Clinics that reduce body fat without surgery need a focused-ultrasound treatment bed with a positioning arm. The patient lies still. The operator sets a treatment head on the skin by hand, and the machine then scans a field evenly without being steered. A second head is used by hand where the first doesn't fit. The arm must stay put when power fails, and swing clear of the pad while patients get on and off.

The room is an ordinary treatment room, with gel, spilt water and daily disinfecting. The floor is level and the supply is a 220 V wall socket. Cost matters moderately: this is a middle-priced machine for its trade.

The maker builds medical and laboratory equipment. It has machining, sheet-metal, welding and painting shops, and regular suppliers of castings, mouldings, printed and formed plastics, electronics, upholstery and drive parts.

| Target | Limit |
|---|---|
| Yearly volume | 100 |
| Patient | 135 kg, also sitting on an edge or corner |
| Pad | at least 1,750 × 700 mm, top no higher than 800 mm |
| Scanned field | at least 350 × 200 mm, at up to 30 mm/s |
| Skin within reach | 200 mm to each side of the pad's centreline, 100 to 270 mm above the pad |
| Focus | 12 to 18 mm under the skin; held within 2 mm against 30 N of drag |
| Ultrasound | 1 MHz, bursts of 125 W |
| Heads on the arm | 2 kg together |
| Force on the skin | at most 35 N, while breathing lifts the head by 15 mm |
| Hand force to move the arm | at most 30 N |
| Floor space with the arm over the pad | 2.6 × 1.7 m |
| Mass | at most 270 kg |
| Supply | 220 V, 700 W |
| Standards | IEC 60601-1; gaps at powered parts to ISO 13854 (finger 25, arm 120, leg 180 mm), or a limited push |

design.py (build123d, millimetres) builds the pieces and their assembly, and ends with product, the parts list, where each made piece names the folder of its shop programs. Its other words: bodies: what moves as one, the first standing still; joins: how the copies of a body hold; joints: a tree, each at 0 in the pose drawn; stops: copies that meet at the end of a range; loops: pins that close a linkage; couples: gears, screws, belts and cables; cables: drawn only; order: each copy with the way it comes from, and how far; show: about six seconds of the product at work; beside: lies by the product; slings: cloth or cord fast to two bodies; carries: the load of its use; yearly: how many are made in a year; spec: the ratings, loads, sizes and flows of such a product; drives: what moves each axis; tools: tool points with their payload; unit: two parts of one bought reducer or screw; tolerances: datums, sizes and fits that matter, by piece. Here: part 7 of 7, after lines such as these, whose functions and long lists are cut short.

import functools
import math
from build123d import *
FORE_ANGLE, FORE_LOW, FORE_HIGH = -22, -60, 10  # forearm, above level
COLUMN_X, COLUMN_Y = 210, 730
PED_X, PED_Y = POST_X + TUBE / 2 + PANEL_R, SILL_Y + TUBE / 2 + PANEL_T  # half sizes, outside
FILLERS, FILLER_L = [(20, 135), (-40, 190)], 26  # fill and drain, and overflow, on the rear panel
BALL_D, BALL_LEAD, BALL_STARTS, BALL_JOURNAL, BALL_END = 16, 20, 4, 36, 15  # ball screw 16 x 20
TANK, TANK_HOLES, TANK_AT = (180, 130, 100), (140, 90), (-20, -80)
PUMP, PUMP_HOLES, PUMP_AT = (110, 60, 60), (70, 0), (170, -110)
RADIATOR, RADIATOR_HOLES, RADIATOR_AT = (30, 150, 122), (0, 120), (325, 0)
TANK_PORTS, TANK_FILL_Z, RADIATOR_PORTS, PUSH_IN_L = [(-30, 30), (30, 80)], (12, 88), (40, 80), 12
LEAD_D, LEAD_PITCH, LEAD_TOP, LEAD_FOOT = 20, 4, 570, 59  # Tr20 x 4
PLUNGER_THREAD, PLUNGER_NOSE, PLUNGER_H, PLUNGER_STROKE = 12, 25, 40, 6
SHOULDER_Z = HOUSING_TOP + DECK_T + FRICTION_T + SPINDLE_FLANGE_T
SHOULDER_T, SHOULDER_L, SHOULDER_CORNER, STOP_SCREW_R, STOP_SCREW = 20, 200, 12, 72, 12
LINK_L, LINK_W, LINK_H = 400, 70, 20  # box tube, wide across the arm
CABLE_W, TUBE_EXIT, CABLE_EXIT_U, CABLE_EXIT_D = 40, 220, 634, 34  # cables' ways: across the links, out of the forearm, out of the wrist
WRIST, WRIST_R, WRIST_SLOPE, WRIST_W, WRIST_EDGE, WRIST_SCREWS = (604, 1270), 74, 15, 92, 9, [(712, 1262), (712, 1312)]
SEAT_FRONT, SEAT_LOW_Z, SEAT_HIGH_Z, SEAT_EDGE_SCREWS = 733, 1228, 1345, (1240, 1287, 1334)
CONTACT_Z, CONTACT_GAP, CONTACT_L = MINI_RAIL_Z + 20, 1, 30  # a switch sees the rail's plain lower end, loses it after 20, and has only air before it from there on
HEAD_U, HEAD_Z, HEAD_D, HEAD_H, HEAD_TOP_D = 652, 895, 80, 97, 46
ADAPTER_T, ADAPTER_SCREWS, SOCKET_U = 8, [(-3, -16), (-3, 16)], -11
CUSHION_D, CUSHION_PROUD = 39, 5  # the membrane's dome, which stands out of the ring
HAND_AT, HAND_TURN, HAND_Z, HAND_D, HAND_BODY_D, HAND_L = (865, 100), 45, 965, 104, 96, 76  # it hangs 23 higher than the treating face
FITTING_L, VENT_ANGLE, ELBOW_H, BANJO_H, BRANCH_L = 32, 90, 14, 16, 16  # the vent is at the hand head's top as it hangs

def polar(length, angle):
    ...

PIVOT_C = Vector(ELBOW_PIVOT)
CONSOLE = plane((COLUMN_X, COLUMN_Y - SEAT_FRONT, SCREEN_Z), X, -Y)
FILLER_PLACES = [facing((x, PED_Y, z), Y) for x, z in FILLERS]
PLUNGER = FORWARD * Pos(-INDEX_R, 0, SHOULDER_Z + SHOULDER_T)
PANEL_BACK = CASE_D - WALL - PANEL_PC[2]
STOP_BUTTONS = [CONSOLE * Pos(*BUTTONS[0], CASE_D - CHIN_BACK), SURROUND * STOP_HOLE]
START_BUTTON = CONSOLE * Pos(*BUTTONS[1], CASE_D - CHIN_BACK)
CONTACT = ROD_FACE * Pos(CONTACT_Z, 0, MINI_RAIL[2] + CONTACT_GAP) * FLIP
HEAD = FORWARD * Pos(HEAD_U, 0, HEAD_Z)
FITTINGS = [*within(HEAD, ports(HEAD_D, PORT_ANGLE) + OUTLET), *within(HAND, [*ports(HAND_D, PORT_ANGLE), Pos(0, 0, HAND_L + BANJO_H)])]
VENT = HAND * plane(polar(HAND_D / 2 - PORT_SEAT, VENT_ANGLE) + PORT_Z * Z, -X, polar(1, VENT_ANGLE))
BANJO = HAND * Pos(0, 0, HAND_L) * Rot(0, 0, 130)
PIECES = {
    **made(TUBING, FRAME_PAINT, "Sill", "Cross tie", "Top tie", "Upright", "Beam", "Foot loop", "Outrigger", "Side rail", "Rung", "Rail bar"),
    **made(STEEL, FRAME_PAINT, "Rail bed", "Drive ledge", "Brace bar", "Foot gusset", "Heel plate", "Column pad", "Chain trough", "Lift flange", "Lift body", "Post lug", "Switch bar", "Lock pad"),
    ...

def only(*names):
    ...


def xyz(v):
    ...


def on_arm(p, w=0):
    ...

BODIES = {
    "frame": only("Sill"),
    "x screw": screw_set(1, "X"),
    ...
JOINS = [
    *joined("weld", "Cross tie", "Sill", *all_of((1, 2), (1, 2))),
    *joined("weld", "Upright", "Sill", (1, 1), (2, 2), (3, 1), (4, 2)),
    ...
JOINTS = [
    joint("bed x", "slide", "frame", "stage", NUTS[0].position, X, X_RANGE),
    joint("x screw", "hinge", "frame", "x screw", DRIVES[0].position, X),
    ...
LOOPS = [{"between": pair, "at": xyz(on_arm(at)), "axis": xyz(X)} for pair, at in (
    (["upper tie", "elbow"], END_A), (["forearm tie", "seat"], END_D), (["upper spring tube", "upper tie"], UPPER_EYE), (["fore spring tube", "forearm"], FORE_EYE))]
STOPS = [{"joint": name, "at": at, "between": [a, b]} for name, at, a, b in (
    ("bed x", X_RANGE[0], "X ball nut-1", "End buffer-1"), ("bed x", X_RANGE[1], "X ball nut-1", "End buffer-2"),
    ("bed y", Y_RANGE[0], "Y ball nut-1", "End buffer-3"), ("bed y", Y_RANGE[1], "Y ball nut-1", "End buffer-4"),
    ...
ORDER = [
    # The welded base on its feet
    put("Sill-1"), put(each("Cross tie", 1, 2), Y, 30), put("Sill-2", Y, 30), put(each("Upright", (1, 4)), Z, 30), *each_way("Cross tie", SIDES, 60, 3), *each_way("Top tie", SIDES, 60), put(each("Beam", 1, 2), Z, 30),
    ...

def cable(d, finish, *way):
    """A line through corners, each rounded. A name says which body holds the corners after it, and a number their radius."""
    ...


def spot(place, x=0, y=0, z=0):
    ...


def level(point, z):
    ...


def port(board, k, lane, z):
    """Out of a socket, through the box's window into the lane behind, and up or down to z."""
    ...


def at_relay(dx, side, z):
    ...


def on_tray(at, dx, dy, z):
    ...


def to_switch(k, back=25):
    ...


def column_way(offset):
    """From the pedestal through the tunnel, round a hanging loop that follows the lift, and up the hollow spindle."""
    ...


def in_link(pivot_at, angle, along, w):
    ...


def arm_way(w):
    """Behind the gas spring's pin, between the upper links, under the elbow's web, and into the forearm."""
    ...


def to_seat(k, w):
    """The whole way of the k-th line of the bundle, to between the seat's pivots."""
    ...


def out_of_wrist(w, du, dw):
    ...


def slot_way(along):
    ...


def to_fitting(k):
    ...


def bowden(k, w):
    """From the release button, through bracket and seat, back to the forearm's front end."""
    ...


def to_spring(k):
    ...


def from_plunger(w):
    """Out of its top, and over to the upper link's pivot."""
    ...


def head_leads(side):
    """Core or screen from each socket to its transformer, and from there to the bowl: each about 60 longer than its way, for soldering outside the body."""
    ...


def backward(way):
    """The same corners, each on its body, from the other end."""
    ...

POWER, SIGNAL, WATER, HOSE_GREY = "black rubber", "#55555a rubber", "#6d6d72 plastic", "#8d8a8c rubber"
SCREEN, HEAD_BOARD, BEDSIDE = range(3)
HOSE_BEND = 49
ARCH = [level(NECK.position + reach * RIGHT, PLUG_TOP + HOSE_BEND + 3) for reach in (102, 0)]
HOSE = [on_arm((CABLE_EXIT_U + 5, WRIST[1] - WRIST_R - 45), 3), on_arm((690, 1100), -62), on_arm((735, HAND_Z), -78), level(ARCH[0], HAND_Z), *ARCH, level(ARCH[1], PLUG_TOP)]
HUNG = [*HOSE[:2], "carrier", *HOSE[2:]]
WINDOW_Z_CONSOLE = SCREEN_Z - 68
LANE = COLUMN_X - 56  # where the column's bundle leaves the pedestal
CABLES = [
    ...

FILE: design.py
    *[cable(3, SIGNAL, *port(BEDSIDE, 2, 4 * k, 348), (COLUMN_X + 65 + 4 * k, PED_Y, 348), (COLUMN_X + 65 + 4 * k, COLUMN_Y + 20, 348), *corners, *to_switch(6 + k))
      for k, corners in enumerate(([], [(COLUMN_X + 66, COLUMN_Y + 30, 420), (COLUMN_X + 66, COLUMN_Y + 30, 630)]))],
    # Console and heads
    cable(6, SIGNAL, *port(SCREEN, 1, 0, 356), (LANE - 24, 170, 356), *to_seat(0, -26), on_arm((CABLE_EXIT_U, WINDOW_Z_CONSOLE), -26), on_arm((SEAT_FRONT + 18, WINDOW_Z_CONSOLE), -26), spot(CONSOLE, 20, -52, PANEL_BACK)),
    cable(4, SIGNAL, *at_relay(10, 1, 355), (LANE + 16, 175, 355), *to_seat(3, -33), on_arm((CABLE_EXIT_U, WINDOW_Z_CONSOLE), -33), on_arm((SEAT_FRONT + 16, WINDOW_Z_CONSOLE - 4), -33), spot(START_BUTTON, z=-51), spot(START_BUTTON, z=-30)),
    cable(4, SIGNAL, "seat", *[spot(b, x, 0, z) for b, x, z in ((START_BUTTON, -4, -30), (START_BUTTON, -4, -51), (STOP_BUTTONS[0], 0, -51), (STOP_BUTTONS[0], 0, -30))]),
    cable(3, SIGNAL, *port(BEDSIDE, 2, 8, 342), (LANE, 150, 342), *column_way(Vector()), on_arm((-40, SHOULDER_Z + 30), -6), spot(PLUNGER, 7, 0, 11)),
    cable(3, SIGNAL, "shoulder", spot(PLUNGER, 7, 0, 14), on_arm((-50, SHOULDER_Z + SHOULDER_T + 14), -12), *arm_way(-20), "seat", in_link(PIVOT_C, FORE_ANGLE, LINK_L, -20),
          on_arm((CABLE_EXIT_U + 6, CONTACT_Z + 24), -20), *[spot(CONTACT, z=-CONTACT_L - gap) for gap in (12, 0)]),
    cable(4, SIGNAL, *port(HEAD_BOARD, 1, 5, 352), (LANE - 8, 160, 352), *to_seat(1, -53), *out_of_wrist(-53, -9, -5), on_arm((CABLE_EXIT_U - 9, 1175), -5), 60, on_arm((528, 1048)),
          "carrier", on_arm((590, HEAD_Z + HEAD_H + 16)), spot(HEAD, SOCKET_U - 6, 0, HEAD_H + 20)),
    cable(4, POWER, *port(HEAD_BOARD, 3, 5, 360), (LANE + 6, 160, 360), *to_seat(2, -58), *out_of_wrist(-58, 5, -1), HOSE_BEND, *HUNG),
    *[cable(1.5, finish, "carrier", *way) for finish, side in (("red rubber", 1), (POWER, -1)) for way in head_leads(side)],
    cable(16, HOSE_GREY, "seat", HOSE_BEND, level(HOSE[0], WRIST[1] - WRIST_R), *HUNG),
    cable(4, POWER, *bowden(2, -38), "forearm", in_link(PIVOT_C, FORE_ANGLE, 150, -38), "fore spring rod", *to_spring(1)),
    cable(4, POWER, *bowden(1, -43), *backward(arm_way(-43))[:8], "upper spring rod", *to_spring(0)),
    cable(4, POWER, *bowden(0, -48), *backward(arm_way(-48))[:8], "shoulder", *from_plunger(-48)[::-1]),
    # Water, in tube of 6: tank, pump, mounted head, hand head, radiator, tank; the hand head's vent in tube of 4; and the tank's filler and overflow
    cable(6, WATER, on_tray(TANK_AT, TANK[0] / 2 + PUSH_IN_L, *TANK_PORTS[0]), on_tray(PUMP_AT, -PUMP[0] / 2 - PUSH_IN_L, 0, PUMP[2] / 2)),
    cable(6, WATER, on_tray(PUMP_AT, -35, 0, PUMP[2] + 10), on_tray(PUMP_AT, -35, 0, 115), (LANE - 4, 212, 216), (LANE - 4, 212, 290), (LANE, 270, 328), *[*column_way(polar(7.5, 150)), *arm_way(CABLE_W)][2:], *slot_way(TUBE_EXIT - 20),
          "seat", 90, on_arm((415, 1150), 20), "carrier", on_arm((425, 835), 5), on_arm((545, 835)), 22, *to_fitting(0)),
    cable(6, WATER, "carrier", 22, *to_fitting(1)[::-1], 90, on_arm((570, 800), 30), on_arm((470, 800)), "seat", on_arm((440, 1150), 25), 22, "forearm tie", slot_way(TUBE_EXIT + 20)[-1], "forearm", slot_way(TUBE_EXIT + 20)[0],
          "seat", in_link(PIVOT_C, FORE_ANGLE, LINK_L, CABLE_W), *out_of_wrist(CABLE_W, 2, 6), HOSE_BEND, *HUNG[:4], 22, level(ARCH[0], HAND_Z + 12), *to_fitting(2)[1:]),
    cable(6, WATER, on_tray(RADIATOR_AT, -RADIATOR[0] / 2 - PUSH_IN_L, -68, RADIATOR_PORTS[0]), on_tray(RADIATOR_AT, -75, -68, RADIATOR_PORTS[0]), (LANE + 12, 212, 200), (LANE + 12, 212, 290), (LANE + 6, 270, 336), *to_seat(5, CABLE_W + 8)[2:],
          *out_of_wrist(CABLE_W + 8, 8, 5), HOSE_BEND, *HUNG[:4], 22, *to_fitting(3)),
    cable(4, WATER, "carrier", 14, *[spot(VENT, BRANCH_L + gap, 0, ELBOW_H - 5) for gap in (0, 22)], *[spot(BANJO, BRANCH_L + gap, 0, BANJO_H / 2) for gap in (56, 0)]),
    cable(6, WATER, on_tray(RADIATOR_AT, -RADIATOR[0] / 2 - PUSH_IN_L, -68, RADIATOR_PORTS[1]), on_tray(RADIATOR_AT, -90, -68, RADIATOR_PORTS[1]), on_tray(TANK_AT, TANK[0] / 2 + 70, *TANK_PORTS[1]),
          on_tray(TANK_AT, TANK[0] / 2 + PUSH_IN_L, *TANK_PORTS[1])),
    *[cable(6, WATER, *[spot(filler, z=-FILLER_L - gap) for gap in (0, 50)], *[on_tray((x, TANK_AT[1]), 0, TANK[1] / 2 + PUSH_IN_L + gap, z) for gap in (50, 0)]) for filler, (x, _), z in zip(FILLER_PLACES, FILLERS, TANK_FILL_Z)],
]

product = {
    "name": "Focused-ultrasound treatment bed with positioning arm",
    "yearly": 100,
    "pieces": PIECES,
    "bodies": BODIES,
    "joins": JOINS,
    "joints": JOINTS,
    "loops": LOOPS,
    "stops": STOPS,
    "couples": [
        {"follows": "x screw", "drive": "bed x", "ratio": -360 / BALL_LEAD, "between": only("X ball screw", "X ball nut"), "starts": BALL_STARTS, "unit": True},
        {"follows": "y screw", "drive": "bed y", "ratio": 360 / BALL_LEAD, "between": only("Y ball screw", "Y ball nut"), "starts": BALL_STARTS, "unit": True},
        {"follows": "lift screw", "drive": "lift", "ratio": -360 / LEAD_PITCH, "between": only("Lead screw", "Lead nut"), "unit": True},
    ],
    "drives": [
        {"joint": "bed x", "by": ["Stepper motor-1", "Stepper shaft-1"], "rated": 120, "peak": 155, "speed": 30, "brake": True},
        {"joint": "bed y", "by": ["Stepper motor-2", "Stepper shaft-2"], "rated": 120, "peak": 155, "speed": 30, "brake": True},
        {"joint": "lift", "by": only("Lift motor", "Lift worm wheel"), "rated": 1500, "peak": 2200, "speed": 10},
    ],
    "tools": [{"on": "Head carrier-1", "at": xyz(spot(HEAD, z=-CUSHION_PROUD)), "payload_kg": 2}],
    "slings": [["Screw bellows-1", "stage", "bed"]],
    "beside": only("Foot switch"),
    "cables": CABLES,
    "order": ORDER,
    "show": [
        {"move": {"index pin": PLUNGER_STROKE}, "seconds": 0.2},
        {"move": {"lift": 130, "swivel": 45, "bed x": -140, "bed y": -40}, "seconds": 1.4},
        {"move": {"swivel": 0, "shoulder": -22, "elbow": 4}, "seconds": 1.4},
        {"move": {"index pin": 0}, "seconds": 0.2},
        {"move": {"lift": 100}, "seconds": 0.7},
        {"move": {"bed x": -300}, "seconds": 1.2, "steady": True},
        {"move": {"bed y": -130}, "seconds": 0.6},
        {"move": {"bed x": -60}, "seconds": 1.5, "steady": True},
    ],
    "carries": [{"on": only("Pad cover"), "newtons": 1325}],
    "tolerances": {"together": [["Shoulder plate", "Shoulder cheek"], ["Elbow web", "Elbow cheek"], ["Seat web", "Seat cheek"]]},  # dowel holes; each connector is then marked and kept as a set
    "spec": {"grams": 231000, "volts": 220, "watts": 700,  # the mass is an estimate
             "flows": [{"of": "water", "bar": 0.3, "in": xyz(spot(FITTINGS[k], z=12)), "out": xyz(spot(FITTINGS[k + 1], z=12)), "bore": 2} for k in (0, 2)]},
}
